We want a four-axis desktop palletizing arm for the dealers who sell to small packing rooms and machine shops. Their customers move tins by hand all day and can't justify a full-size robot. It has to carry 3 kg at the tool flange and come with a soft air gripper for tins of up to 0.9 kg, typically 87 mm across and 65 mm tall. The load must stay level. It should pick tins off the bench it is bolted to, out to 600 mm from its turning axis, turn 135° each way, and run its main joints at 80°/s. Tins should land within 1 mm either way once the arm has settled.

It bolts to benches with four M10 on a 190 mm square, and the flange is ISO 9409-1-31.5-4-M5, so dealers can fit their own hands. Customers have 6 bar air, and our outside supply gives 36 V at 10 A. The body may be 400 mm wide at most, to stand between machines, and two people must lift it, so keep it under 35 kg. Rooms are indoors, dry, a bit dusty and up to 35 °C. If the power goes or someone hits the stop, the arm stays up and the tin stays in the hand. One stuck switching part must not keep the motors live.

We expect about 200 a year. List price is around €9,900 and dealers take their share, so parts and labour should stay under €4,000. We're a machine and sheet-metal shop. There's money for a few small, simple tools but nothing big, and one fitter has to build each arm.

## Design

## Reach and torque

With a tin standing on the bench, the wrist pivot is about 270 mm up. I put the shoulder 411 mm above the bench and 108 mm ahead of the turning axis. The links are 250 and 275 mm, and the tool axis is 82 mm beyond the wrist. At bench level that reaches 108 + 250 cos 5° + 275 cos 36° + 82 = 661 mm.

I estimate wrist and hand at 2 kg, the forearm at 1.3 kg and the upper arm at 2.1 kg. With 3 kg on top:

| Axis | Asked | Drive gives, rated / peak |
|---|---|---|
| Waist | 3.4 kg·m² × 7.3 rad/s² = 25 N·m | 25 / 50 N·m |
| Shoulder | (6.3 × 0.25 + 2.1 × 0.125) × 9.81 = 18 N·m, plus 5 to speed up | 44 / 70 N·m |
| Elbow | (5 × 0.275 + 1.3 × 0.12) × 9.81 = 15 N·m, plus 5 | 44 / 70 N·m |
| Tool turn | 3 kg at 85 mm, to 180°/s in 0.1 s: 0.7 N·m, plus 1.3 from the waist's swing | 3.5 / 5 N·m |

## Main motors off the arm, hand always level

| Question | Chosen | Rejected, and why |
|---|---|---|
| Elbow drive | On the shoulder axis, through a 46 mm crank and push rod | At the elbow: 2.5 kg × 9.81 × 0.25 m adds 6 N·m to the shoulder's 18 |
| Level hand | Two levelling parallelograms | A wrist motor: a fifth drive, at the far end |
| Shoulder motors | Folded back by belts | In line with the gearboxes: 2 × (64 + 77 + 130) = 542 mm wide, over the 400 allowed |
| Drives | Closed-loop steppers with stock planetary gearboxes | Servos with strain-wave gears: less play, but three would take too much of €4,000 |
| Pedestal | Rolled 2 mm steel tube, 3 kg | Cast iron at 8 mm wall: 11 kg, and a pattern to pay for |

The belts put both motors 51 mm behind the turning axis, where they counterweight the arm.

A levelling loop goes slack in control when its short side lines up with its arm. The upper arm travels from 5° to 105°, so an upright short side would pass through that point. I lean the rear one back to 124°, which leaves 19° at the worst end. The top one leans forward to 66° and keeps 39°.

## The elbow's push rod

At 150° between the arms, the crank's lever shrinks to 46 × sin 30° = 23 mm. Peak torque then puts 70 / 0.023 = 3 kN into the rod. Its eyes and the elbow run in GE12 spherical plain bearings, rated 18 kN. The near upper plate rides on the crank's journal, so most of that force closes inside the arm and not through the gearbox. The levelling rods carry only about 200 N and run on 608 bearings.

Each link is two 6 mm plates, 46 mm deep. In the upper arm, a milled web and the cover's back make a closed tube between the plates, because sideways swings twist it.

## A waist with a free middle

Eight lines must pass through a joint that turns 150° each way. A gearmotor on the axis would block them, so it hangs off centre and drives a 56-tooth wheel with a 20-tooth pinion: 15 × 2.8 = 42:1. A crossed roller ring takes the tipping moment and leaves room for a 36 mm way. Below it the lines form a three-turn coil inside a plastic tube.

The teeth are cut with 0.12 mm of play. On a 42 mm pitch radius that is 2.2 mm, or ±1.1 mm, at the hand, 782 mm out, which misses the 1 mm target. An eccentric therefore sets the mesh to 0.02 mm at its tightest tooth. With the gearbox's 5 arcmin, about ±0.4 mm remains there.

## Holding a tin without denting it

A 20 mm cylinder pulls a three-armed spider, and links close three soft fingers. At 6 bar it pulls 158 N before friction, so each link carries 56 N on a 14.5 mm lever. That gives 56 × 14.5 / 63 = 13 N at the tin. At a friction of 0.6, three fingers hold 23 N against the tin's 8.8 N.

Air reaches the hand through a rotary union round the tool axis, so no tube winds round the wrist.

## Materials and processes at 200 a year

| Pieces | Material | Process and what it asks |
|---|---|---|
| Base, turret and arm plates, rods, hook, magnet arm | 6061-T6 | Laser-cut outline; related bores finished in one set-up |
| Web, waist bridge, wrist bracket and shelf, tool bracket, spider, jaw carrier | 6061-T6 | Milled; inside corners rounded for the cutter |
| Waist hub, spindle housing, tool hub | 6061-T6 | Turned, then drilled |
| Crank, drive hub | 7075-T6 | Milled or turned, then broached; the keyways need the strength |
| Waist gear, pinion, pivot pins | 42CrMo4 | Turned; gears hobbed |
| Shafts, sleeves and their caps | 303 stainless | Turned; shafts ground |
| Pedestal | S235, DC01 | Cut, rolled or bent, welded; rings faced after welding |
| Arm covers, lid, skirt | 5052-H32 | Laser and bend, no welding |
| Belt guards, fingers | ABS, TPU | Three small moulds; 1° and 0.5° draft |
| Coil tube | PVC | Sawn pipe |
| Jaw plates and links; tool plate | 6061-T6; S235 | Laser-cut; jaw pivots reamed |
| Controller board | FR4 | Two-layer board, etched and fitted with its parts |

Motors, gearboxes, belts, bearings, drivers, contactors, valve and cylinder are bought. At peak torque a belt pulls 70 / 25 / 0.0191 = 147 N, against a rating of 250 N.

## Lines, stop and heat

Three cables and two air tubes run along the arm in one 12 mm sleeve, clipped on both sides of each joint. Two contactors in series cut motor power, and a stop closes all three brakes. The gripper's valve stays where it was last switched.

I estimate 45 W in the turret. The fan draws through a foam filter, whose mat comes out from behind the turret for washing. A fan of 12 m³/h would fall short behind it, so this one gives 18 m³/h free. The arm motors' encoders stand 3 mm from its outlet and cover part of it. If they and the filter together take a third, the 12 m³/h left hold the air's rise to about 11 K.

## Building and servicing

The waist drive is set under its deck on the bench and lowered into the tube; the base plate closes it from below. The turret follows, then the upper arm between the cheeks, with the gearboxes slid in from both sides. Forearm, rods and wrist come next, then the turret's skirt, belts, hand, arm harness and lid. The arm covers go on with their arms. Dowels place the cheeks, drive hub, web and wrist shelf, so the fitter doesn't align them by eye.

A hand comes off with three screws and two air tubes. The brakes sit on the motors, so the arm must be laid on the bench before a belt is changed.

## Check against the brief

| Target | Verdict |
|---|---|
| 3 kg at the flange | Drive torque met, with the waist's acceleration held to 7.3 rad/s²; stiffness and the load on the wrist gearbox's bearings to be tested |
| 0.9 kg tins of 87 mm, on 6 bar | Grip is 2.6 times the weight on paper, or 2.2 at the cylinder's rated 130 N; friction to be tested |
| Load level | The linkage keeps it level through the whole travel; play and flex to be tested |
| 600 mm at bench level | Met: 661 mm |
| 135° each way | Met: 150° |
| 80°/s | 90°/s on paper, motors at 563 to 630 rpm; to be tested under load |
| 1 mm either way | Waist ±0.4 mm by calculation at the tightest tooth; the gears' runout and the tool gearbox's play, 85 mm out, have still to be added; whole arm to be tested |
| Bench holes, flange | Met: four 11 mm holes on a 190 mm square, and four M5 on a 31.5 mm circle. The home magnet has an arm of its own on the tool hub; on the hand's bracket it would be lost when a dealer's hand is bolted straight to the flange |
| 36 V, 10 A | (23 + 20 + 25) × 1.57 = 107 W mechanical; at half efficiency 214 W. The tool motor's 13 W and the 24 V side's 0.9 × 36 = 32 W make it 259 W of the 360 W; to be tested |
| 400 mm wide | Missed in turning: 340 mm over the guards facing ahead, but they sweep a circle of 429 mm. The shoulder and its drives must move back 28 mm, so that the guards end 103 mm ahead of the axis: 2 × √(170² + 103²) = 398 mm, with 633 mm of reach. The turret has to be laid out anew for it |
| 35 kg | Estimated at 25 to 28 kg; to be weighed |
| Dust, 35 °C | Waist ring is sealed, and a filter covers the fan's inlet; the flow through it and the heat to be tested. The pedestal has only open slots and no fan: they must be screened against dust, and the heat of its motor, driver, converter and contactors worked out |
| Arm stays up | Missed if a belt breaks: the brakes hold 45 N·m at shoulder and elbow against 18, but through the belts, so the arm would drop. Each must become two half-width belts, watched by a sensor that stops the arm; how it sees one belt go while the other still drives has to be worked out. If one breaks, the other, good for a little under 125 N, takes the brake's 45 / 25 / 0.0191 = 94 N; a stop with one belt cut is to be tested |
| Tin stays held | Missed once air pressure is gone: the valve keeps the grip on only while it lasts. After that a piloted check valve on the cylinder's closing side must hold it, with a hand vent to free the fingers; its place and its pilot line have to be worked out, and its leakage to be tested; a stop at full speed to be tested |
| One stuck switching part | Met by the second contactor; formal assessment to follow |
| €4,000 | Not costed; steppers, stock gearboxes and cut plates serve it, but parts, labour and moulds must be priced before release |
| Small tools, one fitter | Three moulds, not costed; build time to be tested |

Shoulder and elbow have no hard stops, only the controller's limits. Both must get buffered stops, also for the angle between the arms, worked out for a run-in at full speed.

Weak spots still open: the sleeve bends to about 21 mm under the elbow and over the wrist, four diameters of its thickest line, where moving cables usually ask for 7.5 or more. It needs wider loops there or cables rated for that bend, and then a flexing test. I estimate 16 N/mm sideways at the grip, so 5 kg rings at √(16,000 / 5) / 2π = 9 Hz and must settle before release; how long that takes is to be measured.

## An arm that can still fall or let go

The model below doesn't have these changes yet. Belts, hard stops, check valve, the narrower turret, the pedestal's dust screens and the sleeve's wider loops or better cables must all be in before any arm is sold.

design.py (build123d, millimetres) builds the pieces and their assembly, and ends with product, the parts list, where each made piece names the folder of its shop programs. Its other words: bodies: what moves as one, the first standing still; joins: how the copies of a body hold; joints: a tree, each at 0 in the pose drawn; stops: copies that meet at the end of a range; loops: pins that close a linkage; couples: gears, screws, belts and cables; cables: drawn only; order: each copy with the way it comes from, and how far; show: about six seconds of the product at work; stands: false if it is held, hung or bolted down; mounted: what a wall, door or bench holds; carries: the load of its use; yearly: how many are made in a year; spec: the ratings, loads, sizes and flows of such a product; drives: what moves each axis; tools: tool points with their payload; tolerances: datums, sizes and fits that matter, by piece. Part 1 of 5:

FILE: design.py
"""Four-axis desktop palletizing arm, 3 kg: three parallelograms on a turret, with a three-finger air gripper for 0.9 kg."""

import math
from collections import namedtuple

from build123d import *


# ---------------------------------------------------------------- Standard sizes and kinds of hole
PITCH = {3: 0.5, 4: 0.7, 5: 0.8, 6: 1.0, 8: 1.25}
CLEARANCE = {3: 3.4, 4: 4.5, 5: 5.5, 6: 6.6}
COUNTERBORE = {3: 6, 4: 8, 5: 10}
CAP_HEAD = {3: 5.5, 4: 7, 5: 8.5, 6: 10}  # ISO 4762
BUTTON_HEAD = {3: 5.7, 4: 7.6, 5: 9.5}  # ISO 7380
SUNK_HEAD = {3: 6.72, 4: 8.96, 5: 11.2, 6: 13.44}  # ISO 10642
HEX_KEY = {3: 2.5, 4: 3, 5: 4, 6: 5}
LEAD_IN = 0.3
DRILL_POINT = 118
SLIP = 0.02  # taken off a shaft or pilot that is pushed home by hand
PRESS, SEAT, JOURNAL = 0.02, 0.02, 0.01  # how tight a pin sits, a bearing's outer ring (N7) and its inner ring (m5)
DOWEL_PLAY, DOWEL_ZONE = 0.03, 0.025  # a hole that goes over a pair of dowels is reamed this much larger, and lies within a zone this wide
GLUE_GAP = 0.1
CLINCH_HOLE, CLINCH_BODY = {3: 4.2, 4: 5.4}, {3: (6.3, 1.5), 4: (7.9, 2)}  # self-clinching nuts

UP, DOWN, RIGHT, LEFT, BACK, FRONT = (0, 0, 1), (0, 0, -1), (1, 0, 0), (-1, 0, 0), (0, 1, 0), (0, -1, 0)
Eye = namedtuple("Eye", "x y r")
Bearing = namedtuple("Bearing", "bore outside width")
Turned = namedtuple("Turned", "outside inside")  # steps of (diameter, length) along z
Holes = namedtuple("Holes", "kind d at out depth blind sunk lip pitch drilled", defaults=(False, 0, 0, 0, 0))


def plain(d, at, out, depth, blind=False):
    return Holes("plain", d, at, out, depth, blind)


def clearance(screw, at, out, depth):
    return Holes("plain", CLEARANCE[screw], at, out, depth)


def tapped(d, at, out, depth, blind=False, pitch=None):
    return Holes("tapped", d, at, out, depth, blind, pitch=pitch or PITCH[d])


def passage(d, at, out, depth, drilled):
    """A thread whose drill goes on, as for an air passage."""
    return Holes("tapped", d, at, out, depth, True, pitch=PITCH[d], drilled=drilled)


def reamed(d, at, out, depth, blind=False):
    return Holes("reamed", d, at, out, depth, blind)


def countersunk(screw, at, out, depth):
    return Holes("countersunk", screw, at, out, depth)


def counterbored(screw, at, out, depth, sunk, blind=False):
    return Holes("counterbored", screw, at, out, depth, blind, sunk)


def bored(d, at, out, depth, sunk=0, lip=0):
    """An H7 bore; with sunk and lip, a seat that deep with a shoulder of that diameter behind it."""
    return Holes("bored", d, at, out, depth, sunk=sunk, lip=lip)


def polar(radius, angle, about=(0, 0)):
    return (about[0] + radius * math.cos(math.radians(angle)), about[1] + radius * math.sin(math.radians(angle)))


def swung(point, angle, about=(0, 0)):
    return polar(point[1], angle + 90, polar(point[0], angle, about))


def circle_of(count, diameter, start=0.0, about=(0, 0)):
    return [polar(diameter / 2, start + 360 * k / count, about) for k in range(count)]


def square_of(side, about=(0, 0)):
    return [(about[0] + i * side / 2, about[1] + j * side / 2) for i, j in ((1, 1), (-1, 1), (-1, -1), (1, -1))]


def on(z, points):
    return [(x, y, z) for x, y in points]


def handed(points, side):
    """Points of a near piece (side -1) as they lie on its far twin, which is turned over about x."""
    return [(p[0], -side * p[1], *p[2:]) for p in points]


NEAR, FAR = -1, 1
CENTRE = [(0, 0)]
B608, B6801, B6902 = Bearing(8, 22, 7), Bearing(12, 21, 5), Bearing(15, 28, 7)
B6804, B6805 = Bearing(20, 32, 7), Bearing(25, 37, 7)
GE12, BALL_W, BALL_D = Bearing(12, 22, 7), 10, 18  # ISO 12240-1 spherical plain bearing, and its wider inner ring
BALL_OUT = (BALL_W - GE12.width) / 2

# ---------------------------------------------------------------- Skeleton: x forward, z up, all pivots along y
SHOULDER = (108, 411)
UPPER_ARM, FOREARM, CRANK, TOOL_REACH, GRIPPER_REACH = 250, 275, 46, 82, 85
REAR_LEVER, TOP_LEVER = (-55, 81), (36, 82)  # the short sides of the two levelling loops
WAIST_ANGLE, UPPER_ANGLE, FORE_ANGLE, TOOL_ANGLE, JAW_ANGLE = 9, 58, -16, -9, 15
WAIST_TRAVEL, TOOL_TRAVEL, UPPER_TRAVEL, FORE_TRAVEL = 150, 150, (5, 105), (-75, 15)
ELBOW = polar(UPPER_ARM, UPPER_ANGLE, SHOULDER)
WRIST = polar(FOREARM, FORE_ANGLE, ELBOW)
CRANK_PIN, TAIL_PIN = (polar(-CRANK, FORE_ANGLE, p) for p in (SHOULDER, ELBOW))
ANCHOR_PIN, HOOK_REAR_PIN = (swung(REAR_LEVER, 0, p) for p in (SHOULDER, ELBOW))
HOOK_TOP_PIN, WRIST_TOP_PIN = (swung(TOP_LEVER, 0, p) for p in (ELBOW, WRIST))
TOOL_X = WRIST[0] + TOOL_REACH

# ---------------------------------------------------------------- Bought drives
GEARBOX, GEARBOX_FLANGE, GEARBOX_BODY, GEARBOX_LONG = 60, 6, 35, 77  # PLF60 face: pilot 50, four holes on 70, shaft 14
GEARBOX_PILOT, GEARBOX_PILOT_H, GEARBOX_SHAFT, GEARBOX_SHAFT_L, GEARBOX_COLLAR = 50, 3, 14, 35, 5
GEARBOX_BOLTS = circle_of(4, 70, 45)
ROUND_PILOT, ROUND_BOLTS = 40, circle_of(4, 52, 45)  # PLE60 face, at the waist: pilot 40, four M5 on 52, shaft 14
KEY, KEY_L, KEY_FROM, KEYWAY_TO = 5, 20, 13, 9.3  # DIN 6885 A 5 x 5
MOTOR, MOTOR_FLANGE, MOTOR_LONG, BRAKE_LONG, ENCODER_LONG = 57, 5, 76, 36, 18
MOTOR_PILOT, MOTOR_SHAFT, MOTOR_SHAFT_L, SHAFT_FLAT = 38.1, 8, 21, 3.5
MOTOR_BOLTS = square_of(47.14)  # NEMA 23
SMALL_BOX, SMALL_FLANGE, SMALL_BOX_LONG, SMALL_MOTOR_LONG, SMALL_CAP_LONG = 42, 5, 52, 45, 18  # PLF42 face: pilot 26, four holes on 50
SMALL_PILOT, SMALL_SHAFT, SMALL_SHAFT_L, SMALL_COLLAR = 26, 10, 26, 3
SMALL_BOLTS = circle_of(4, 50, 45)
SMALL_KEY, SMALL_KEY_L, SMALL_KEY_FROM, SMALL_KEYWAY_TO = 3, 18, 6, 6.4  # DIN 6885 A 3 x 3
WAIST_RATIO, ARM_RATIO, TOOL_RATIO = 15, 25, 10
BELT_PITCH, BELT_W, BELT_T, BELT_SPAN, BELT_ANGLE = 5, 15, 1.7, 162.4, 192  # HTD 425-5M-15
MOTOR_TEETH, GEARBOX_TEETH, PULLEY_TRACK, PULLEY_FLANGE, PULLEY_SET_L, PULLEY_Y = 16, 24, 16, 0.8, 6, 149.5
MOTOR_AT = polar(BELT_SPAN, BELT_ANGLE, SHOULDER)

# ---------------------------------------------------------------- Pedestal, in the base's own frame
BASE, BASE_T, BENCH_PITCH, BENCH_HOLE = 220, 10, 190, 11
TUBE_D, TUBE_WALL, TUBE_H, TUBE_SEAM = 214, 2, 291, 135
TUBE_WINDOW, TUBE_WINDOW_Z = 40, (22, 135)  # degrees wide, behind the box
MARK_ANGLES, MARK_Z, MARK_D = (-2, 2), 277.5, 5  # two holes mark the waist's zero
# The waist's home flag runs round the rim from zero to past the left end of travel, so the switch tells on which side the arm stands
HOME_FLAG_T, HOME_FLAG_H, HOME_FLAG_SWEEP, HOME_GAP = 4, 10, WAIST_TRAVEL + 10, 1.5
# The rolled shell is drawn round both rings before its seam is welded. They are faced and reamed after welding, and dowels place deck and base plate
RING_D, RING_BORE, RING_T, RING_BLANK = TUBE_D - 2 * TUBE_WALL - 0.4, 184, 6, 8
RING_PCD = 194
RING_BOLTS, RING_DOWELS = circle_of(8, RING_PCD, 22.5), circle_of(2, RING_PCD, 90)
BASE_BENCH = plain(BENCH_HOLE, on(BASE_T, square_of(BENCH_PITCH)), UP, BASE_T)
BASE_SCREWS = countersunk(5, on(0, RING_BOLTS), DOWN, BASE_T)
RING_THREADS = tapped(5, on(RING_T, RING_BOLTS), UP, RING_T)
RING_PINS = reamed(5 - PRESS, on(RING_T, RING_DOWELS), UP, RING_T)
BASE_PINS = reamed(5, on(BASE_T, RING_DOWELS), UP, BASE_T)
DRIVER, DRIVER_PITCH, TERMINAL_L, TERMINAL_DEEP, TERMINAL_Z = (116, 69, 26.5), 109, 92, 10, (8, 19)  # the case of a T60 closed-loop driver
WAIST_DRIVER_X, POSTS, POST_EYE = -33, [(10, -32), (10, 32)], 8  # the waist's driver and the harness anchor stand on the base plate
BASE_DRIVER = tapped(3, on(BASE_T, [(WAIST_DRIVER_X, s * DRIVER_PITCH / 2) for s in (-1, 1)]), UP, 7, True)
BASE_POSTS = countersunk(4, on(0, POSTS), DOWN, BASE_T)
BASE_POCKET, BASE_POCKET_DEPTH, BASE_POCKET_R = [(22, -82), (58, -62), (82, -24), (82, 24), (58, 62), (22, 82)], 7, 8  # lightens the plate under the waist motor
TUBE_MARKS = [plain(MARK_D, [(*polar(TUBE_D / 2, a), MARK_Z - BASE_T)], (*polar(1, a), 0), TUBE_WALL) for a in MARK_ANGLES]
SHEET, BEND_R = 1.5, 1.5
BOX_W, BOX_H, BOX_REAR, BOX_FLANGE, BOX_CORNER_R = 144, 151, -181, 13, 5
BOX_SLOTS, BOX_SLOT = [(-97, 127), (-97, 71), (-97, 15), (-115, 91), (-115, 56)], (9, 2.5)
BOX_DRAIN, BOX_HOLE, BOX_HOLE_D, BOX_SLIT_FROM = (-126, 5), (-171, 6), 5, -124
PANEL_BOLTS = [(s * y, z) for s in (-1, 1) for y, z in ((79, 17), (79, 138), (60, 158))]
PANEL_FROM, TRAY_W, TRAY_GAP = 4.5, 139, 2
PANEL_SCREWS = clearance(3, [(BOX_REAR - SHEET, y, z) for y, z in PANEL_BOLTS], LEFT, SHEET)
SWITCH_AT, GUARD_AT, STOP_AT, RELEASE_AT = (-48, 125), (-4, 125), (44, 125), (47, 52)
INLET_AT, FUSE_AT, DATA_AT, AIR_AT = [(y, 88) for y in range(-52, 48, 33)]
LARGE_FITTINGS, SMALL_FITTINGS = (INLET_AT, STOP_AT, RELEASE_AT), (FUSE_AT, DATA_AT, AIR_AT, GUARD_AT)
SWITCH_HOLE = (19.2, 12.9)
CONVERTER, CONVERTER_AT, CONVERTER_PITCH = (70, 46, 22), (-144.5, 46.5), 60
CONVERTER_FEET = [(CONVERTER_AT[0] + s * CONVERTER_PITCH / 2, CONVERTER_AT[1]) for s in (-1, 1)]
CONTACTOR, CONTACTOR_NOSE, CONTACTOR_DECK, CONTACTOR_FOOT = (58, 45, 57), 30, 41, 4  # the case of an LP1K09, with two M4 on 50 x 35
CONTACTORS_AT, CONTACTOR_BOLTS = [(-140, -46.5), (-140, -0.5)], [(25, 17.5), (-25, -17.5)]
CONTACTOR_SCREWS = clearance(4, on(CONTACTOR_FOOT, CONTACTOR_BOLTS), UP, CONTACTOR_FOOT)
TRAY_NUTS = plain(CLINCH_HOLE[4], on(0, [swung(p, 0, about) for about in CONTACTORS_AT for p in CONTACTOR_BOLTS]), DOWN, SHEET)

# ---------------------------------------------------------------- Waist drive
FLOOR_Z, FLOOR_T = 304, 15
SLEW, SLEW_INNER_PCD, SLEW_OUTER_PCD, SLEW_SPLIT = Bearing(55, 120, 15), 65, 105, 85  # crossed roller ring RU85
SLEW_INNER_BOLTS, SLEW_OUTER_BOLTS = circle_of(8, SLEW_INNER_PCD, 22.5), circle_of(8, SLEW_OUTER_PCD, 22.5)
HUB_FLANGE_T, HUB_PILOT, CABLE_WAY = 4, 46, 36
DECK_D, DECK_T, DECK_SEAT = 204, 12, 2
SLEW_Z = FLOOR_Z - HUB_FLANGE_T - SLEW.width
DECK_Z = SLEW_Z + DECK_SEAT - DECK_T
MODULE, GEAR_TEETH, PINION_TEETH, GEAR_W, BACKLASH, GEAR_GAP, GEAR_SEAT = 1.5, 56, 20, 14, 0.06, 12, 3
MESH_PLAY, PRESSURE_ANGLE = 0.02, 20  # the pinion is set in until only this much of the cut backlash is left
PINION_X = MODULE * (GEAR_TEETH + PINION_TEETH) / 2 - (2 * BACKLASH - MESH_PLAY) / (2 * math.tan(math.radians(PRESSURE_ANGLE)))
GEAR_Z = DECK_Z - GEAR_GAP - GEAR_W
HUB_STEM = FLOOR_Z - HUB_FLANGE_T - (GEAR_Z + GEAR_W - GEAR_SEAT)
WAIST_HUB = Turned([(SLEW.bore - SLIP, HUB_STEM), (76, HUB_FLANGE_T), (HUB_PILOT - SLIP, FLOOR_T - 1)], [(CABLE_WAY, HUB_STEM + HUB_FLANGE_T + FLOOR_T - 1)])
GEAR_PCD = 45.5
GEAR_BOLTS, GEAR_DOWELS = circle_of(6, GEAR_PCD, 30), circle_of(2, GEAR_PCD)
WAIST_HUB_THREADS = tapped(4, on(0, GEAR_BOLTS), DOWN, 11, True)
WAIST_HUB_PINS = reamed(4 - PRESS, on(0, GEAR_DOWELS), DOWN, 7, True)
WAIST_HUB_HOLES = clearance(5, on(HUB_STEM + HUB_FLANGE_T, SLEW_INNER_BOLTS), UP, HUB_FLANGE_T)
WAIST_GEAR = Turned([(MODULE * (GEAR_TEETH + 2), GEAR_W)], [(CABLE_WAY, GEAR_W - GEAR_SEAT), (SLEW.bore, GEAR_SEAT)])
GEAR_SCREWS = clearance(4, on(0, GEAR_BOLTS), DOWN, GEAR_W - GEAR_SEAT)
GEAR_PINS = reamed(4 + DOWEL_PLAY, on(0, GEAR_DOWELS), DOWN, GEAR_W - GEAR_SEAT)
# The pinion runs between the gearbox and a 6805 in the bridge's roof. Of the 1270 N that a brake stop puts on its teeth the 6805 takes 930 (it bears 2900) and the gearbox 340.
BRIDGE_X, BRIDGE_ENDS, BRIDGE_W, BRIDGE_T, BRIDGE_H, BRIDGE_GAP, BRIDGE_LEG = (-27, 28), (48, 58), 90, 8, 45, 66, (-7, 22)
PINION_SHOULDER, PINION_JOURNAL_L, ROOF_GAP, BRIDGE_WINDOW_R = (28, 2), B6805.width + 0.5, 1.5, 8.5
BRIDGE_ROOF = BRIDGE_H - GEAR_GAP + PINION_SHOULDER[1], BRIDGE_H - ROOF_GAP
PINION_HUB, PINION_HUB_L = 26, GEAR_Z - (DECK_Z - BRIDGE_H + GEARBOX_COLLAR)  # it stands on the shaft's collar
PINION_L = PINION_HUB_L + GEAR_W + PINION_SHOULDER[1] + PINION_JOURNAL_L
WAIST_PINION = Turned([(PINION_HUB, PINION_HUB_L), (MODULE * (PINION_TEETH + 2), GEAR_W), PINION_SHOULDER, (B6805.bore + JOURNAL, PINION_JOURNAL_L)], [(GEARBOX_SHAFT, PINION_L)])
PINION_SETS = [tapped(4, [(*polar(PINION_HUB / 2, a), PINION_HUB_L - 3.5)], (*polar(1, a), 0), PINION_HUB / 2 - r) for a, r in ((0, KEYWAY_TO), (-120, GEARBOX_SHAFT / 2))]  # on the key and on the shaft
# The bridge swings on a dowel in one leg. An eccentric in a groove of the other sets the mesh at its tightest tooth, and four screws then clamp it.
BRIDGE_BOLTS = [(x, s * 39) for x in (-1, 16) for s in (-1, 1)]
BRIDGE_PIVOT, BRIDGE_SETTER = [(7.5, s * 39) for s in (-1, 1)]
ECCENTRIC_D, ECCENTRIC_H, ECCENTRIC_STEM, ECCENTRIC_THROW, ECCENTRIC_SLOT = 8, 5, 5, 0.4, 1.5
ECCENTRIC = Turned([(ECCENTRIC_D - SLIP, ECCENTRIC_H + DECK_T)], [])
BRIDGE_BORE = bored(ROUND_PILOT, on(0, CENTRE), DOWN, BRIDGE_T)
BRIDGE_SEAT = bored(B6805.outside + GLUE_GAP, on(BRIDGE_ROOF[0], CENTRE), DOWN, BRIDGE_ROOF[1] - BRIDGE_ROOF[0])  # the ring is bedded in retaining compound, and sets in line with the gearbox
BRIDGE_GEARBOX = clearance(5, on(0, ROUND_BOLTS), DOWN, BRIDGE_T)
BRIDGE_ACCESS = plain(9, on(BRIDGE_ROOF[1], ROUND_BOLTS), UP, BRIDGE_ROOF[1] - BRIDGE_ROOF[0])  # the gearbox's screws go in through these
BRIDGE_SCREWS = plain(6, on(0, BRIDGE_BOLTS), DOWN, BRIDGE_H)  # reached from below, with the base plate off
BRIDGE_PINS = reamed(4 - PRESS, on(BRIDGE_H, [BRIDGE_PIVOT]), UP, 7, True)
BUFFER_R, BUFFER_D, BUFFER_H, BUFFER_ANGLE, STOP_PIN = 80, 20, 14, WAIST_TRAVEL + 12, (8, 26)
DECK_BORE = bored(SLEW.outside, on(DECK_T, CENTRE), UP, DECK_T, DECK_SEAT, 92)
DECK_SLEW = tapped(5, on(DECK_T - DECK_SEAT, SLEW_OUTER_BOLTS), UP, DECK_T - DECK_SEAT)
DECK_SCREWS = clearance(5, on(DECK_T, RING_BOLTS), UP, DECK_T)
DECK_BRIDGE = tapped(5, on(DECK_T, [(PINION_X + x, y) for x, y in BRIDGE_BOLTS]), UP, DECK_T)
DECK_PINS = reamed(4, on(DECK_T, [swung(BRIDGE_PIVOT, 0, (PINION_X, 0))]), UP, DECK_T)
DECK_SETTER = reamed(ECCENTRIC_STEM, on(DECK_T, [swung(BRIDGE_SETTER, 0, (PINION_X, ECCENTRIC_THROW))]), UP, DECK_T)
DECK_RING = reamed(5, on(0, RING_DOWELS), DOWN, DECK_T)
DECK_BUFFERS = reamed(STOP_PIN[0] - PRESS, on(DECK_T, [polar(BUFFER_R, s * BUFFER_ANGLE) for s in (-1, 1)]), UP, DECK_T)
RISERS = {"waist brake": 3, "waist": 4, "board supply": 4, "stop circuit": 5, "motor plus": 3, "motor minus": 3, "data": 5, "air": 4}  # diameters, in their order round the axis
RISER_R, RISER_ANGLES = 12, {name: 360 * k / len(RISERS) for k, name in enumerate(RISERS)}
INSERT_H, INSERT_D, INSERT_FLANGE = 10, CABLE_WAY + 0.8, (42, 1.5)  # grips the harness and hangs by its flange; it is no seal
INSERT_Z = FLOOR_Z + FLOOR_T - 1 - INSERT_H
HARNESS_EYE, HARNESS_T = 27, 15
HARNESS_SCREWS = countersunk(4, on(HARNESS_T, POSTS), UP, HARNESS_T)
# Between its two inserts the harness is one preformed coil of eight starts, wound about the waist axis inside a fixed tube. Over the travel its radius goes from 15 to 20,
# which leaves 0.8 to the tube, and each line twists by 170 degrees a metre at most.
COIL_R, COIL_TURNS, COIL_STEP, COIL_Z, COIL_RISE = 17, 3, 60, (101, 229), 20  # radius, turns, the degrees that each end takes, where it lies, and the height to straighten
COIL_TUBE_D, COIL_TUBE_WALL, COIL_TUBE_PLAY, COIL_TUBE_TOP = 50, 2, 0.3, GEAR_Z - 6

# ---------------------------------------------------------------- Arm harness: five lines in a braided sleeve, in rubber-lined clips
BRAID_D, LANE_Y, WRIST_LANE_Y = 12, -7.5, -9.5  # the lane lies between push rod and hook
CLIP_W, CLIP_BAND, CLIP_T, CLIP_REACH, CLIP_RISE = 12, 9, 1, 12, 7.5  # DIN 3016: the harness lies this far beside the screw and above the seat
CLIP_Y = LANE_Y + CLIP_REACH

# ---------------------------------------------------------------- Turret
FLOOR_TOP = FLOOR_Z + FLOOR_T
FLOOR_REAR, FLOOR_KNEE, FLOOR_FRONT, FLOOR_HALF, FLOOR_NOSE = -99, 50, 141, 138.5, 66
CHEEK_Y, CHEEK_T, CHEEK_TOP, CHEEK_REAR = 52, 12, 34, -58
CHEEK_FOOT, CHEEK_FRONT = FLOOR_TOP - SHOULDER[1], FLOOR_FRONT - SHOULDER[0]
CHEEK_BOLTS_X, CHEEK_DOWELS_X = (62, 124), (78, 110)
CROSS_X, CROSS_T, CROSS_H, CROSS_BOLTS_Z, CROSS_NOTCH = 99, 10, 60, (16, 46), (-20, 10)
HOOK_Y, HOOK_T = 5, 15  # hook and anchor lie in one plane
ANCHOR_Y, ANCHOR_R, ANCHOR_BOLTS_Z, ANCHOR_BOLTS_X = HOOK_Y + HOOK_T / 2, 15, (27, 51), (50, 85)
WALL_Y, WALL_T, WALL_FRONT, WALL_H, WALL_WINDOW, WALL_BOLTS_X = 129, 8, 32, 98.5, (62, 60), (-88, -35, 18)
SKIRT_Z, SKIRT_H, SKIRT_LOW, SKIRT_SLOPE, SKIRT_REAR, SKIRT_STEP = 303, 77, 58, 50, -23, (-4, 38)
SKIRT_NOTCH, SKIRT_BOLTS_Z, SKIRT_SLOTS_X, SKIRT_SLOT = (103, 41), (338, 372), (-5, 33), (10, 3.4)
DRIVERS_AT = [(-40, s * 92.5) for s in (NEAR, FAR)]  # on solid metal, terminals inward
CLAMP, CLAMP_X, CLAMP_PITCH = (70, 46, 22), -70, 62
HOME_X, HOME_EARS, HOME_LEAD, HOME_OUT = 119.5, 11, (135, 0), 6.5
UNIT_FEET = [(x + s * DRIVER_PITCH / 2, y) for x, y in DRIVERS_AT for s in (-1, 1)] + [(CLAMP_X, s * CLAMP_PITCH / 2) for s in (-1, 1)]
FLOOR_BORE = bored(HUB_PILOT, on(FLOOR_T, CENTRE), UP, FLOOR_T)
FLOOR_SLEW = counterbored(5, on(FLOOR_T, SLEW_INNER_BOLTS), UP, FLOOR_T, 5.5)
FLOOR_PINS = reamed(5 - PRESS, on(FLOOR_T, [(x, s * (CHEEK_Y + CHEEK_T / 2)) for s in (NEAR, FAR) for x in CHEEK_DOWELS_X]), UP, FLOOR_T)
FLOOR_DRIVERS = tapped(3, on(FLOOR_T, UNIT_FEET), UP, 7, True)
FLOOR_LEAD = plain(6, on(FLOOR_T, [HOME_LEAD]), UP, FLOOR_T)
FLOOR_CHEEKS = countersunk(6, on(0, [(x, s * (CHEEK_Y + CHEEK_T / 2)) for s in (NEAR, FAR) for x in CHEEK_BOLTS_X]), DOWN, FLOOR_T)
FLOOR_ANCHOR = countersunk(6, on(0, [(x, ANCHOR_Y) for x in ANCHOR_BOLTS_X]), DOWN, FLOOR_T)
FLOOR_WALLS = countersunk(4, on(0, [(x, s * (WALL_Y + WALL_T / 2)) for s in (NEAR, FAR) for x in WALL_BOLTS_X]), DOWN, FLOOR_T)
FLOOR_STOP = reamed(STOP_PIN[0] - PRESS, on(0, [(BUFFER_R, 0)]), DOWN, FLOOR_T)
FLOOR_HOME = tapped(3, on(0, [(HOME_X, s * HOME_EARS) for s in (-1, 1)]), DOWN, 7, True)
FLOOR_SKIRT = [tapped(3, [(x, s * FLOOR_HALF, FLOOR_T / 2) for x in SKIRT_SLOTS_X], (0, s, 0), 8, True) for s in (NEAR, FAR)]
FLOOR_POCKET_DEPTH, FLOOR_POCKET_R = 11, 8  # lightening pockets in the top, ahead of the drivers
FLOOR_POCKETS = [[(22, 40), (44, 40), (44, 71), (121, 71), (56, 122), (22, 122)]]

SENSOR_ANGLE, SENSOR_D, SENSOR_L, SENSOR_GAP = 195, 8, 36, 1
CHEEK_BORE = bored(GEARBOX_PILOT, on(CHEEK_T, CENTRE), UP, CHEEK_T)
CHEEK_GEARBOX = tapped(5, on(CHEEK_T, GEARBOX_BOLTS), UP, CHEEK_T)
CHEEK_SENSOR = tapped(SENSOR_D, on(CHEEK_T, [polar(CRANK, SENSOR_ANGLE)]), UP, CHEEK_T, pitch=1)
CHEEK_CROSS = clearance(5, on(CHEEK_T, [(CROSS_X + CROSS_T / 2 - SHOULDER[0], CHEEK_FOOT + z) for z in CROSS_BOLTS_Z]), UP, CHEEK_T)
CHEEK_FEET = tapped(6, [(x - SHOULDER[0], CHEEK_FOOT, CHEEK_T / 2) for x in CHEEK_BOLTS_X], FRONT, 12, True)
CHEEK_PINS = reamed(5 + DOWEL_PLAY, [(x - SHOULDER[0], CHEEK_FOOT, CHEEK_T / 2) for x in CHEEK_DOWELS_X], FRONT, 8, True)
CHEEK_SKIRT = tapped(3, [(CHEEK_FRONT, z - SHOULDER[1], CHEEK_T / 2) for z in SKIRT_BOLTS_Z], RIGHT, 7.5, True)
CROSS_ANCHOR = counterbored(5, on(CROSS_T, [(ANCHOR_Y, z) for z in ANCHOR_BOLTS_Z]), UP, CROSS_T, 5)
CROSS_CLIP = tapped(4, on(0, [(LANE_Y - CLIP_REACH, CROSS_H - CLIP_W / 2)]), DOWN, 6.2, True)
CROSS_ENDS = [tapped(5, [(s * CHEEK_Y, z, CROSS_T / 2) for z in CROSS_BOLTS_Z], (s, 0, 0), 10, True) for s in (NEAR, FAR)]
ANCHOR_FOOT, ANCHOR_FRONT, ANCHOR_KNEE, ANCHOR_WAIST = FLOOR_TOP - ANCHOR_PIN[1], CROSS_X - ANCHOR_PIN[0], 76, 128
ANCHOR_BORE = reamed(B608.bore, on(HOOK_T, CENTRE), UP, HOOK_T)
ANCHOR_FEET = tapped(6, [(x - ANCHOR_PIN[0], ANCHOR_FOOT, HOOK_T / 2) for x in ANCHOR_BOLTS_X], FRONT, 12, True)
ANCHOR_CROSS = tapped(5, [(ANCHOR_FRONT, ANCHOR_FOOT + z, HOOK_T / 2) for z in ANCHOR_BOLTS_Z], RIGHT, 12.5, True)

PLATE_BOLTS, LID_REAR_Z, LID_TOP_X, BULKHEAD_BOLTS_Z = [(-37, 22), (-37, -22), (37, -22)], (23, 91), 18, (16, 81)
MOTOR_IN_WALL = (MOTOR_AT[0], MOTOR_AT[1] - FLOOR_TOP)
WALL_PLATE = tapped(4, on(WALL_T, [swung(p, 0, MOTOR_IN_WALL) for p in PLATE_BOLTS]), UP, WALL_T)
WALL_TIE = plain(4, on(WALL_T, [(-93, 13)]), UP, WALL_T)
WALL_FEET = tapped(4, [(x, 0, WALL_T / 2) for x in WALL_BOLTS_X], FRONT, 11.5, True)
WALL_LID_REAR = tapped(3, [(FLOOR_REAR, z, WALL_T / 2) for z in LID_REAR_Z], LEFT, 6, True)
WALL_LID_TOP = tapped(3, [(LID_TOP_X, WALL_H, WALL_T / 2)], BACK, 6, True)
WALL_BULKHEAD = tapped(3, [(WALL_FRONT, z, WALL_T / 2) for z in BULKHEAD_BOLTS_Z], RIGHT, 8, True)
WALL_MID, WALL_OUT = WALL_Y + WALL_T / 2, WALL_Y + WALL_T
LID_VENTS, LID_VENT = [(s * y, 55) for s in (NEAR, FAR) for y in range(50, 111, 20)], (50, 4)  # air outlets
FILTER_T, FILTER_COVER_T = 5, 3  # the fan's filter lies outside the lid
FAN, FAN_T, FAN_BOLTS, FAN_Z, FAN_SLOTS = 40, 20, square_of(32), 60, [(0, 38), (7, 35), (-7, 35), (14, 24), (-14, 24)]  # the inlet's slots: y and length
BULKHEAD_T, WAY_AT, WAY, LEADS_Y, LEADS_Z = 4, (-27, 11.5), (48, 13), (-122, -100, 100), 80  # cable ways
BOARD, BOARD_T, BOARD_Z, BOARD_SPACER = (170, 64), 1.6, 62, 5
SOCKETS = {"supply": (-8, 19), "stop circuit": (-21, 19), "data": (12, 19), "valve": (44, 22), "elbow home": (65, 22), "shoulder home": (-65, 22), "waist home": (38, -22), "tool home": (26, -4),
           "elbow brake": (50, -4), "shoulder brake": (-50, -4), "waist brake": (0, -18.5), "elbow": (62, -22), "tool": (20, -22), "waist": (-20, -22), "shoulder": (-62, -22), "fan": (-41, -22)}
BOARD_BOLTS = [(x, y) for x in (-80, 0, 80) for y in (-27, 27)]
VALVE, VALVE_AT, VALVE_BOLTS = (84, 24, 11), (-92, 44), [(-18, 0), (18, 0)]
BULKHEAD_LEADS = plain(8, on(BULKHEAD_T, [(y, LEADS_Z) for y in LEADS_Y]), UP, BULKHEAD_T)
BULKHEAD_SCREWS = clearance(3, on(BULKHEAD_T, [(s * WALL_MID, z) for s in (NEAR, FAR) for z in BULKHEAD_BOLTS_Z]), UP, BULKHEAD_T)
BULKHEAD_BOARD = tapped(3, on(BULKHEAD_T, [(x, BOARD_Z + y) for x, y in BOARD_BOLTS]), UP, BULKHEAD_T)
BULKHEAD_VALVE = tapped(3, on(BULKHEAD_T, [swung(p, 0, VALVE_AT) for p in VALVE_BOLTS]), UP, BULKHEAD_T)

BELT_Y, BELT_PLATE_T = 149, 8  # the outer face of belt plates and motor plates
MOTOR_PLATE, MOTOR_PLATE_T, MOTOR_POCKET, MOTOR_WEB, TENSION, TENSION_SLOT = (90, 68), BELT_Y - WALL_OUT, (58, 62), 6, 3, 5
BELT_HEAD, BELT_TAIL = ((-29, -32), (32, 30)), -111
GUARD_R, GUARD_H, GUARD_WALL, GUARD_FLANGE, GUARD_NOSE, GUARD_TAIL, GUARD_DRAFT = 23.5, 21, 2, 32, 27, 166, 1
GUARD_BLEND = GUARD_WALL / 2  # at the wall's foot; the mouth behind the flange is rounded one wall more
GUARD_BOLTS = [(50, -27.5), (11, 27.5), (90, 27.5), (158, -27.5), (158, 27.5)]  # along the belt and across it
GUARD_HOLES, GUARD_HOLE_D = [(150, -27.5), (150, 27.5)], 2.5  # beside the rear screws
GUARD_SPOTS = [swung(p, BELT_ANGLE) for p in GUARD_BOLTS]
MOTOR_FROM_GEARBOX = polar(BELT_SPAN, BELT_ANGLE)


def belt_plate_holes(side):
    spots = handed(GEARBOX_BOLTS, side)
    return {"pilot": bored(MOTOR_PILOT, on(BELT_PLATE_T, CENTRE), UP, BELT_PLATE_T),
            "screws": clearance(5, on(BELT_PLATE_T, spots[:2] + spots[3:]), UP, BELT_PLATE_T),
            "hidden": countersunk(5, on(BELT_PLATE_T, spots[2:3]), UP, BELT_PLATE_T),
            "guard": tapped(3, on(BELT_PLATE_T, handed(GUARD_SPOTS[:3], side)), UP, BELT_PLATE_T)}


def motor_plate_holes(side):
    """Seen from the motor's side."""
    guard = [(x - MOTOR_FROM_GEARBOX[0], y - MOTOR_FROM_GEARBOX[1]) for x, y in GUARD_SPOTS[3:]]
    return {"pilot": bored(MOTOR_PILOT, on(MOTOR_WEB, CENTRE), UP, MOTOR_WEB),
            "motor": tapped(4, on(0, MOTOR_BOLTS), DOWN, MOTOR_WEB),
            "guard": tapped(3, on(0, handed(guard, -side)), DOWN, MOTOR_WEB)}


# ---------------------------------------------------------------- Arms: x along the link, y across it, z out of its outer face
PLATE_T, UPPER_Y, FORE_Y = 6, 42, 30  # the plates' inner faces
ARM_BACK, ARM_BELLY, ARM_END, ARM_BLEND = 10, -36, 22.5, 50
PIVOT_LIP, PIVOT_WINDOW, SLEEVE_FIT, SLEEVE_COLLAR, PUSH_PILOT = 18, 18, B6902.bore, 18, 9
PIVOT_BOLTS = circle_of(3, 35, 90)
UPPER_ROOT_R, UPPER_ROOT_BENDS, UPPER_END_BENDS = 28, (45, 38), (235, 223.5)
HOME_LOBE = [Eye(*polar(CRANK, SENSOR_ANGLE - a), 7) for a in (UPPER_TRAVEL[1], 90)]  # covers its switch from 81 degrees to past the end of travel
UPPER_COVER_BOLTS = [(x, y) for x in (82, 195) for y in (2, -28)] + [swung(p, 0, (UPPER_ARM, 0)) for p in PIVOT_BOLTS]
UPPER_COVER_TOE, UPPER_COVER_BACK = [(45, ARM_BACK, 4), (43, -5, 6), (62.5, ARM_BELLY, 6)], (70, 188)
UPPER_COVER_TOP = ARM_BACK + 0.5 + BEND_R + SHEET
COVER_TAB_X, COVER_TAB_Y, COVER_TAB_L, COVER_TAB_ANGLE, COVER_TAB_CLIP = 191, (-16, 11), 22, 55, 14  # aims the harness under the elbow
COVER_TAB_ROOT = (COVER_TAB_X, UPPER_COVER_TOP - SHEET / 2)
COVER_TAB_NUT = plain(CLINCH_HOLE[4], [(*swung((COVER_TAB_CLIP, -SHEET / 2), -COVER_TAB_ANGLE, COVER_TAB_ROOT), -CLIP_Y)], (*polar(1, -90 - COVER_TAB_ANGLE), 0), SHEET)
# The web has a rib behind its lower bar, and both its tips are screwed to the cover's back: the three make a closed tube between the plates
WEB_FROM, WEB_ANGLE, WEB_L, WEB_T, WEB_SLOTS, WEB_SLOT = (132, ARM_BELLY), 35.5, 68, 8, (19.5, 50), (58, 16)
WEB_SEAT, WEB_TIPS, WEB_R = UPPER_COVER_TOP - SHEET, ((92, 107.6), (169.5, 185)), 6.5  # the tips' faces, along the arm
WEB_BOLTS, WEB_DOWELS = [(12, WEB_T / 2), (50, WEB_T / 2), (3, 44)], [(35, WEB_T / 2), (3.5, 31)]  # along the slotted leg and along the rib
WEB_SEAT_BOLTS = [(x, y) for x in (180, 104) for y in (CLIP_Y, -34, 34)]  # the first holds a clip too


def on_web(x, y):
    """A point of the arm, as it lies on the web."""
    return swung((x - WEB_FROM[0], y - WEB_FROM[1]), -WEB_ANGLE)


WEB_ENDS = {s: [tapped(4, on(s * UPPER_Y, WEB_BOLTS), (0, 0, s), 7.5, True), reamed(4 - PRESS, on(s * UPPER_Y, WEB_DOWELS), (0, 0, s), 7, True)] for s in (-1, 1)}
WEB_SEATS = tapped(4, [(*on_web(x, WEB_SEAT), -y) for x, y in WEB_SEAT_BOLTS], (*polar(1, 90 - WEB_ANGLE), 0), 7.6, True)
COVER_SEATS = clearance(4, [(x, UPPER_COVER_TOP, -y) for x, y in WEB_SEAT_BOLTS], BACK, SHEET)
TIE_HOLES = [(72, 3), (56, -8)]
HUB_D, HUB_L, HUB_SPIGOT, HUB_OUT, HUB_PCD = 50, 17, 25, 51, 38
HUB_BOLTS, HUB_DOWELS = circle_of(6, HUB_PCD, 30), circle_of(2, HUB_PCD)
DRIVE_HUB = Turned([(HUB_SPIGOT - SLIP, HUB_OUT - UPPER_Y), (HUB_D, HUB_L)], [(GEARBOX_SHAFT, HUB_OUT - UPPER_Y + HUB_L)])
DRIVE_HUB_SCREWS = counterbored(4, on(HUB_OUT - UPPER_Y + HUB_L, HUB_BOLTS), UP, HUB_L, 7)
DRIVE_HUB_PINS = reamed(5 - PRESS, on(HUB_OUT - UPPER_Y, HUB_DOWELS), DOWN, 7, True)
IDLER_BOLTS, IDLER_SEAT = circle_of(4, 46, 45), 5
IDLER_CAP = Turned([(55, 3)], [(B6805.outside + 0.1, B6805.width - IDLER_SEAT), (33, 1)])
IDLER_SCREWS = countersunk(3, on(3, IDLER_BOLTS), UP, 3)
SHAFT_SPACER = Turned([(28, CHEEK_Y + CHEEK_T - GEARBOX_COLLAR - HUB_OUT)], [(GEARBOX_SHAFT + 0.2, CHEEK_Y + CHEEK_T - GEARBOX_COLLAR - HUB_OUT)])
CRANK_T, CRANK_BOSS, CRANK_END = 7, 17, 11
CRANK_STEPS = [(2 * CRANK_BOSS, 11), (28.5, UPPER_Y + PLATE_T - IDLER_SEAT - FORE_Y), (B6805.bore + JOURNAL, HUB_OUT - FORE_Y)]  # diameter and height of each
CRANK_SHAFT = reamed(GEARBOX_SHAFT, on(HUB_OUT - FORE_Y, CENTRE), UP, HUB_OUT - FORE_Y)
CRANK_EYE = reamed(PUSH_PILOT, on(CRANK_T, [(-CRANK, 0)]), UP, CRANK_T)
CRANK_SET = tapped(5, [(CRANK_BOSS, 0, 6)], RIGHT, CRANK_BOSS - KEYWAY_TO)


def upper_plate_holes(side):
    holes = {"elbow": bored(GE12.outside - SEAT, on(0, [(UPPER_ARM, 0)]), DOWN, PLATE_T, PLATE_T - BALL_OUT, PIVOT_LIP),
             "cover": tapped(3, on(PLATE_T, handed(UPPER_COVER_BOLTS, side)), UP, PLATE_T),
             "ties": plain(4, on(PLATE_T, handed(TIE_HOLES, side)), UP, PLATE_T),
             "web": countersunk(4, on(PLATE_T, handed([swung(p, WEB_ANGLE, WEB_FROM) for p in WEB_BOLTS], side)), UP, PLATE_T),
             "web dowels": reamed(4 + DOWEL_PLAY, on(0, handed([swung(p, WEB_ANGLE, WEB_FROM) for p in WEB_DOWELS], side)), DOWN, PLATE_T)}
    if side == NEAR:
        return {**holes, "root": bored(B6805.outside - SEAT, on(PLATE_T, CENTRE), UP, PLATE_T, IDLER_SEAT, 33), "hub": tapped(3, on(PLATE_T, IDLER_BOLTS), UP, PLATE_T)}
    return {**holes, "root": bored(HUB_SPIGOT, on(0, CENTRE), DOWN, PLATE_T), "hub": tapped(4, on(0, HUB_BOLTS), DOWN, PLATE_T),
            "dowels": reamed(5 + DOWEL_PLAY, on(0, HUB_DOWELS), DOWN, PLATE_T)}


FORE_ROOT_R, FORE_TAIL_R, FORE_ROOT_BENDS, FORE_END_BENDS = 24, 12, (32, 38), (231, 228)
FORE_COVER_BOLTS = [(x, y) for x in (85, 222) for y in (1, -29)] + [swung(p, 0, (FOREARM, 0)) for p in PIVOT_BOLTS]
FORE_COVER_FROM, FORE_COVER_SCOOP = 22, 29
HOOD, HOOD_TOP, HOOD_SLOPE, HOOD_NOTCH, HOOD_LIP = (75, 226), 18.5, 6, (92, 48), (54, 8)
FORE_TIES = [(150, 2), (210, 2)]
CLIP_PLATE_Y, CLIP_PLATE_T, CLIP_PLATE_WINDOW, FORE_CLIPS_X = -14.5, 8, (40, 32), (120, 180)  # ties the plates, and carries two clips on its underside
CLIP_PLATE_X = FORE_CLIPS_X[0] - CLIP_W / 2, FORE_CLIPS_X[1] + CLIP_W / 2
CLIP_PLATE_THREADS = tapped(4, on(0, [(x, CLIP_Y) for x in FORE_CLIPS_X]), DOWN, CLIP_PLATE_T)
CLIP_PLATE_ENDS = [tapped(4, [(x, s * FORE_Y, CLIP_PLATE_T / 2) for x in FORE_CLIPS_X], (0, s, 0), 11.5, True) for s in (NEAR, FAR)]
CROSS_SPACER = Turned([(12, 2 * FORE_Y)], [])  # two more are the posts of the harness anchor
CROSS_SPACER_ENDS = [tapped(4, [(0, 0, 0)], DOWN, 11.5, True), tapped(4, [(0, 0, 2 * FORE_Y)], UP, 11.5, True)]
HARNESS_Z = BASE_T + CROSS_SPACER.outside[0][1]
COIL_TUBE_L = COIL_TUBE_TOP - HARNESS_Z - INSERT_H


def fore_plate_holes(side):
    return {"wrist": bored(B6801.outside - SEAT, on(0, [(FOREARM, 0)]), DOWN, PLATE_T, B6801.width, PIVOT_LIP),
            "elbow": reamed(SLEEVE_FIT - PRESS, on(0, CENTRE), DOWN, PLATE_T),
            **({"tail": reamed(PUSH_PILOT, on(0, [(-CRANK, 0)]), DOWN, PLATE_T)} if side == NEAR else {}),
            "cover": tapped(3, on(PLATE_T, handed(FORE_COVER_BOLTS, side)), UP, PLATE_T),
            "ties": countersunk(4, on(PLATE_T, handed(FORE_TIES + [(x, CLIP_PLATE_Y + CLIP_PLATE_T / 2) for x in FORE_CLIPS_X], side)), UP, PLATE_T)}


ROD_T, ROD_W, ROD_EYE, ROD_BLEND, ROD_LIP, ROD_GAP = 8, 16, 16.5, 12, 18, 1
ROD_RING_L, ROD_PILOT, ROD_HEAD = ROD_GAP + ROD_T - B608.width, 5.5, 2.5
ROD_PIN = Turned([(B608.bore - SLIP, ROD_PILOT + ROD_RING_L + B608.width), (12, 0.5), (24, ROD_HEAD - 0.5)], [])
ROD_PIN_THREAD = passage(4, [(0, 0, 0)], DOWN, 10, sum(length for _, length in ROD_PIN.outside))  # its drill goes on through the head
# The push rod carries 3 kN at the elbow's peak torque. Each pin draws its bearing's inner ring against the plate with an M5, which bears 21 N m before it lifts; 15 are asked.
PUSH_PIN = Turned([(PUSH_PILOT - SLIP, ROD_PILOT + LEAD_IN), (GE12.bore - SLIP / 2, BALL_W - LEAD_IN), (15, 0.5), (24, ROD_HEAD - 0.5)], [])
PUSH_PIN_THREAD = passage(5, [(0, 0, 0)], DOWN, 14, sum(length for _, length in PUSH_PIN.outside))
ROD_RING = Turned([(12, ROD_RING_L)], [(B608.bore + 0.1, ROD_RING_L)])
HOOK_W, HOOK_BOSS, HOOK_BLEND = 24, 21, 12
HOOK_SEAT = bored(B6902.outside - SEAT, on(HOOK_T, CENTRE), UP, HOOK_T, 2 * B6902.width, 24)
HOOK_EYES = reamed(B608.bore, on(HOOK_T, [REAR_LEVER, TOP_LEVER]), UP, HOOK_T)


def rod_seats(length):
    return bored(B608.outside - SEAT, on(ROD_T, [(0, 0), (length, 0)]), UP, ROD_T, B608.width, ROD_LIP)


BRACKET_HALF, UPRIGHT_T, UPRIGHT_W, BRACKET_BOTTOM, BRACKET_BOSS = 24, 6, 32, -25, 23
BRACKET_FLOOR, BRACKET_BAR, WINDOW_R = -12, (53, 63), 5.5  # round corners in the window
BRACKET_REAR, BRACKET_FRONT = TOP_LEVER[0] - UPRIGHT_W / 2, TOP_LEVER[0] + UPRIGHT_W / 2
SHELF_T, SHELF_FRONT, SHELF_W, SHELF_BOLT_Y, SHELF_DOWEL_Y, SHELF_BOLT_DOWN = 14, 26.5, 56, 9, 18.5, 6.5
SHELF_REAR, SHELF_TOP = BRACKET_FRONT - TOOL_REACH, WRIST[1] + BRACKET_FLOOR
BRACKET_PIVOT = reamed(SLEEVE_FIT, on(2 * BRACKET_HALF, CENTRE), UP, 2 * BRACKET_HALF)
ROD_BUSH = 12
BRACKET_EYE = reamed(ROD_BUSH, on(2 * BRACKET_HALF, [TOP_LEVER]), UP, 2 * BRACKET_HALF)
BRACKET_SHELF = clearance(5, [(BRACKET_REAR, BRACKET_FLOOR - SHELF_BOLT_DOWN, BRACKET_HALF + s * SHELF_BOLT_Y) for s in (-1, 1)], LEFT, UPRIGHT_W)
BRACKET_PINS = reamed(4 - PRESS, [(BRACKET_FRONT, BRACKET_FLOOR - SHELF_BOLT_DOWN, BRACKET_HALF + s * SHELF_DOWEL_Y) for s in (-1, 1)], RIGHT, 7, True)
CLIP_POST, CLIP_POST_X = (10, 30), BRACKET_REAR + CLIP_W / 2  # the harness's last clip stands on a spacer in the window

BRACKET_CLIP = tapped(4, [(CLIP_POST_X, BRACKET_FLOOR, BRACKET_HALF - WRIST_LANE_Y - CLIP_REACH)], BACK, BRACKET_FLOOR - BRACKET_BOTTOM)
BRACKET_ACCESS = plain(8, [(x, BRACKET_BAR[1], z) for x, _, z in BRACKET_CLIP.at], BACK, BRACKET_BAR[1] - BRACKET_BAR[0])

CAP_T, SHAFT_SHORT = 2.5, 0.3  # each shaft ends this far inside its stack, so that the caps clamp it
ELBOW_HALF, WRIST_HALF = UPPER_Y + PLATE_T, FORE_Y + B6801.width
ENTRY = 0.04  # each end of a sleeve is this short, so that it slides in between its bearings


def tube(outside, bore, length, play=0.1):
    return Turned([(outside, length)], [(bore + play, length)])


def shaft(d, half):
    return Turned([(d - SLIP / 2, 2 * (half - SHAFT_SHORT))], [])


def shaft_ends(section):
    return [tapped(5, [(0, 0, 0)], DOWN, 11, True), tapped(5, [(0, 0, section.outside[0][1])], UP, 11, True)]


ELBOW_SHAFT, WRIST_SHAFT, ROD_SHAFT = shaft(GE12.bore, ELBOW_HALF), shaft(B6801.bore, WRIST_HALF), shaft(B608.bore, BRACKET_HALF)
# Elbow and wrist each have one sleeve from inner ring to inner ring, fast in its link: the caps clamp it alone, and nothing lies loose while the shaft goes in
ELBOW_SLEEVE_HALF, WRIST_SLEEVE_HALF = ELBOW_HALF - BALL_W - ENTRY, FORE_Y - ENTRY
LONG_SPACER = Turned([(SLEEVE_FIT, ELBOW_SLEEVE_HALF - FORE_Y), (SLEEVE_COLLAR, FORE_Y + HOOK_Y), (SLEEVE_FIT, ELBOW_SLEEVE_HALF - HOOK_Y)], [(GE12.bore, 2 * ELBOW_SLEEVE_HALF)])
SHORT_SPACER = tube(SLEEVE_COLLAR, SLEEVE_FIT, FORE_Y - HOOK_Y - 2 * B6902.width)
PIVOT_SPACER = Turned([(SLEEVE_FIT, 0.5), (SLEEVE_COLLAR, WRIST_SLEEVE_HALF - BRACKET_HALF - 0.5), (SLEEVE_FIT - 2 * SLIP, WRIST_SLEEVE_HALF + BRACKET_HALF)],
                      [(B6801.bore, 2 * WRIST_SLEEVE_HALF)])  # set in retaining compound: a press would spring the bracket's ears
NEAR_ROD_SPACER = tube(ROD_BUSH - SLIP, B608.bore, BRACKET_HALF - ROD_T / 2, 0)  # these two go in from outside, through the uprights
FAR_ROD_SPACER = tube(ROD_BUSH - SLIP, B608.bore, BRACKET_HALF + ROD_T / 2 - B608.width, 0)
PIVOT_CAP = Turned([(15, 0.5), (17, CAP_T)], [])
END_CAP = Turned([(21, CAP_T + 0.5)], [])
PIN_CAP = Turned([(12, CAP_T + 0.5)], [])
PUSH_CAP = Turned([(13, CAP_T + 0.5)], [])
CAP_SCREW, PIN_CAP_SCREW = (countersunk(d, [(0, 0, CAP_T + 0.5)], UP, CAP_T + 0.5) for d in (5, 4))

# ---------------------------------------------------------------- Tool axis
# Housing and hub are also a two-way rotary union, so that no air tube hangs round the wrist. Its seals are greased, squeezed 12% and slide at 0.03 m/s
SPINDLE_BOLTS, HOUSING_D, HOUSING_H, HOUSING_SPIGOT, HOUSING_BORE = circle_of(4, 40), 48, 26, 4, B6804.bore + 0.2
TOOL_SENSOR_X, TOOL_SENSOR_D, TOOL_SENSOR_L = -26, 5, 28
CORD, GLAND, GROOVE_W, GROOVES_Z = 1.5, 1.315, 2, [10 + 3.5 * k for k in range(5)]  # O-rings and air channels take turns
GROOVE_D, SEALS_Z, CHANNELS_Z = B6804.bore + 2 * GLAND, GROOVES_Z[::2], GROOVES_Z[1::2]
FEED_R, FEED_ANGLES, FACE_GLAND, AIR_WAY, PLUG, PLUG_THREAD = 18, (60, 120), 1.2, 2.5, 3, 4.2
FEEDS = [polar(FEED_R, a) for a in FEED_ANGLES]
SHELF_BORE = bored(SMALL_PILOT, on(0, CENTRE), DOWN, SHELF_T)
SHELF_GEARBOX = counterbored(3, on(0, SMALL_BOLTS), DOWN, SHELF_T, 6.5)
SHELF_HOUSING = tapped(3, on(0, SPINDLE_BOLTS), DOWN, 9, True)
SHELF_SENSOR = tapped(TOOL_SENSOR_D, on(0, [(TOOL_SENSOR_X, 0)]), DOWN, SHELF_T, pitch=0.5)
SHELF_THREADS = tapped(5, [(SHELF_REAR, s * SHELF_BOLT_Y, SHELF_T - SHELF_BOLT_DOWN) for s in (-1, 1)], LEFT, 9.5, True)
SHELF_PINS = reamed(4 + DOWEL_PLAY, [(SHELF_REAR, s * SHELF_DOWEL_Y, SHELF_T - SHELF_BOLT_DOWN) for s in (-1, 1)], LEFT, 6.5, True)
SHELF_FEEDS = counterbored(3, on(0, FEEDS), DOWN, SHELF_T / 2, FACE_GLAND, True)
SHELF_PORTS = passage(5, [(x, SHELF_W / 2, SHELF_T / 2) for x, _ in FEEDS], BACK, 5.5, SHELF_W / 2 - FEEDS[0][1])
SPINDLE_HOUSING = Turned([(HOUSING_D, HOUSING_H), (SMALL_PILOT - SLIP, HOUSING_SPIGOT)], [(B6804.outside - SEAT, B6804.width), (28, 0.5), (HOUSING_BORE, HOUSING_H + HOUSING_SPIGOT - B6804.width - 0.5)])
HOUSING_SCREWS = counterbored(3, on(0, SPINDLE_BOLTS), DOWN, HOUSING_H, 3.5)
HOUSING_TOMMY = [plain(3, [(*polar(HOUSING_D / 2, a), z) for z in levels], (*polar(1, a), 0), 4, True) for a, levels in ((-135, (21,)), (45, (12, 21)))]
HOUSING_FEEDS = [plain(AIR_WAY, [(*feed, HOUSING_H)], UP, HOUSING_H - z, True) for feed, z in zip(FEEDS, CHANNELS_Z)]
HOUSING_PLUGS = [passage(PLUG, [(*polar(HOUSING_D / 2, a), z)], (*polar(1, a), 0), PLUG_THREAD, (HOUSING_D - GROOVE_D) / 2) for a, z in zip(FEED_ANGLES, CHANNELS_Z)]
FLANGE_D, FLANGE_H, FLANGE_RECESS, FLANGE_PCD, FLANGE_PIN = 40, 4, 20, 31.5, 5  # ISO 9409-1-31.5-4-M5
FLANGE_BOLTS, FLANGE_DOWEL = circle_of(4, FLANGE_PCD, 45), circle_of(1, FLANGE_PCD)
TOOL_HUB_H, TOOL_HUB_GAP, TOOL_HUB_RECESS, TOOL_HUB_FLAT, TOOL_PORT_Z = 30, 0.5, 19, 22, 25.5
HOUSING_Z = SHELF_TOP - SHELF_T - HOUSING_H
FLANGE_Z = HOUSING_Z - TOOL_HUB_GAP - TOOL_HUB_H
TOOL_HUB_L, TOOL_JOURNAL = SHELF_TOP - SMALL_COLLAR - FLANGE_Z, B6804.bore - SLIP / 2  # the load turns with the hub, so its bearing's inner ring may be a push fit
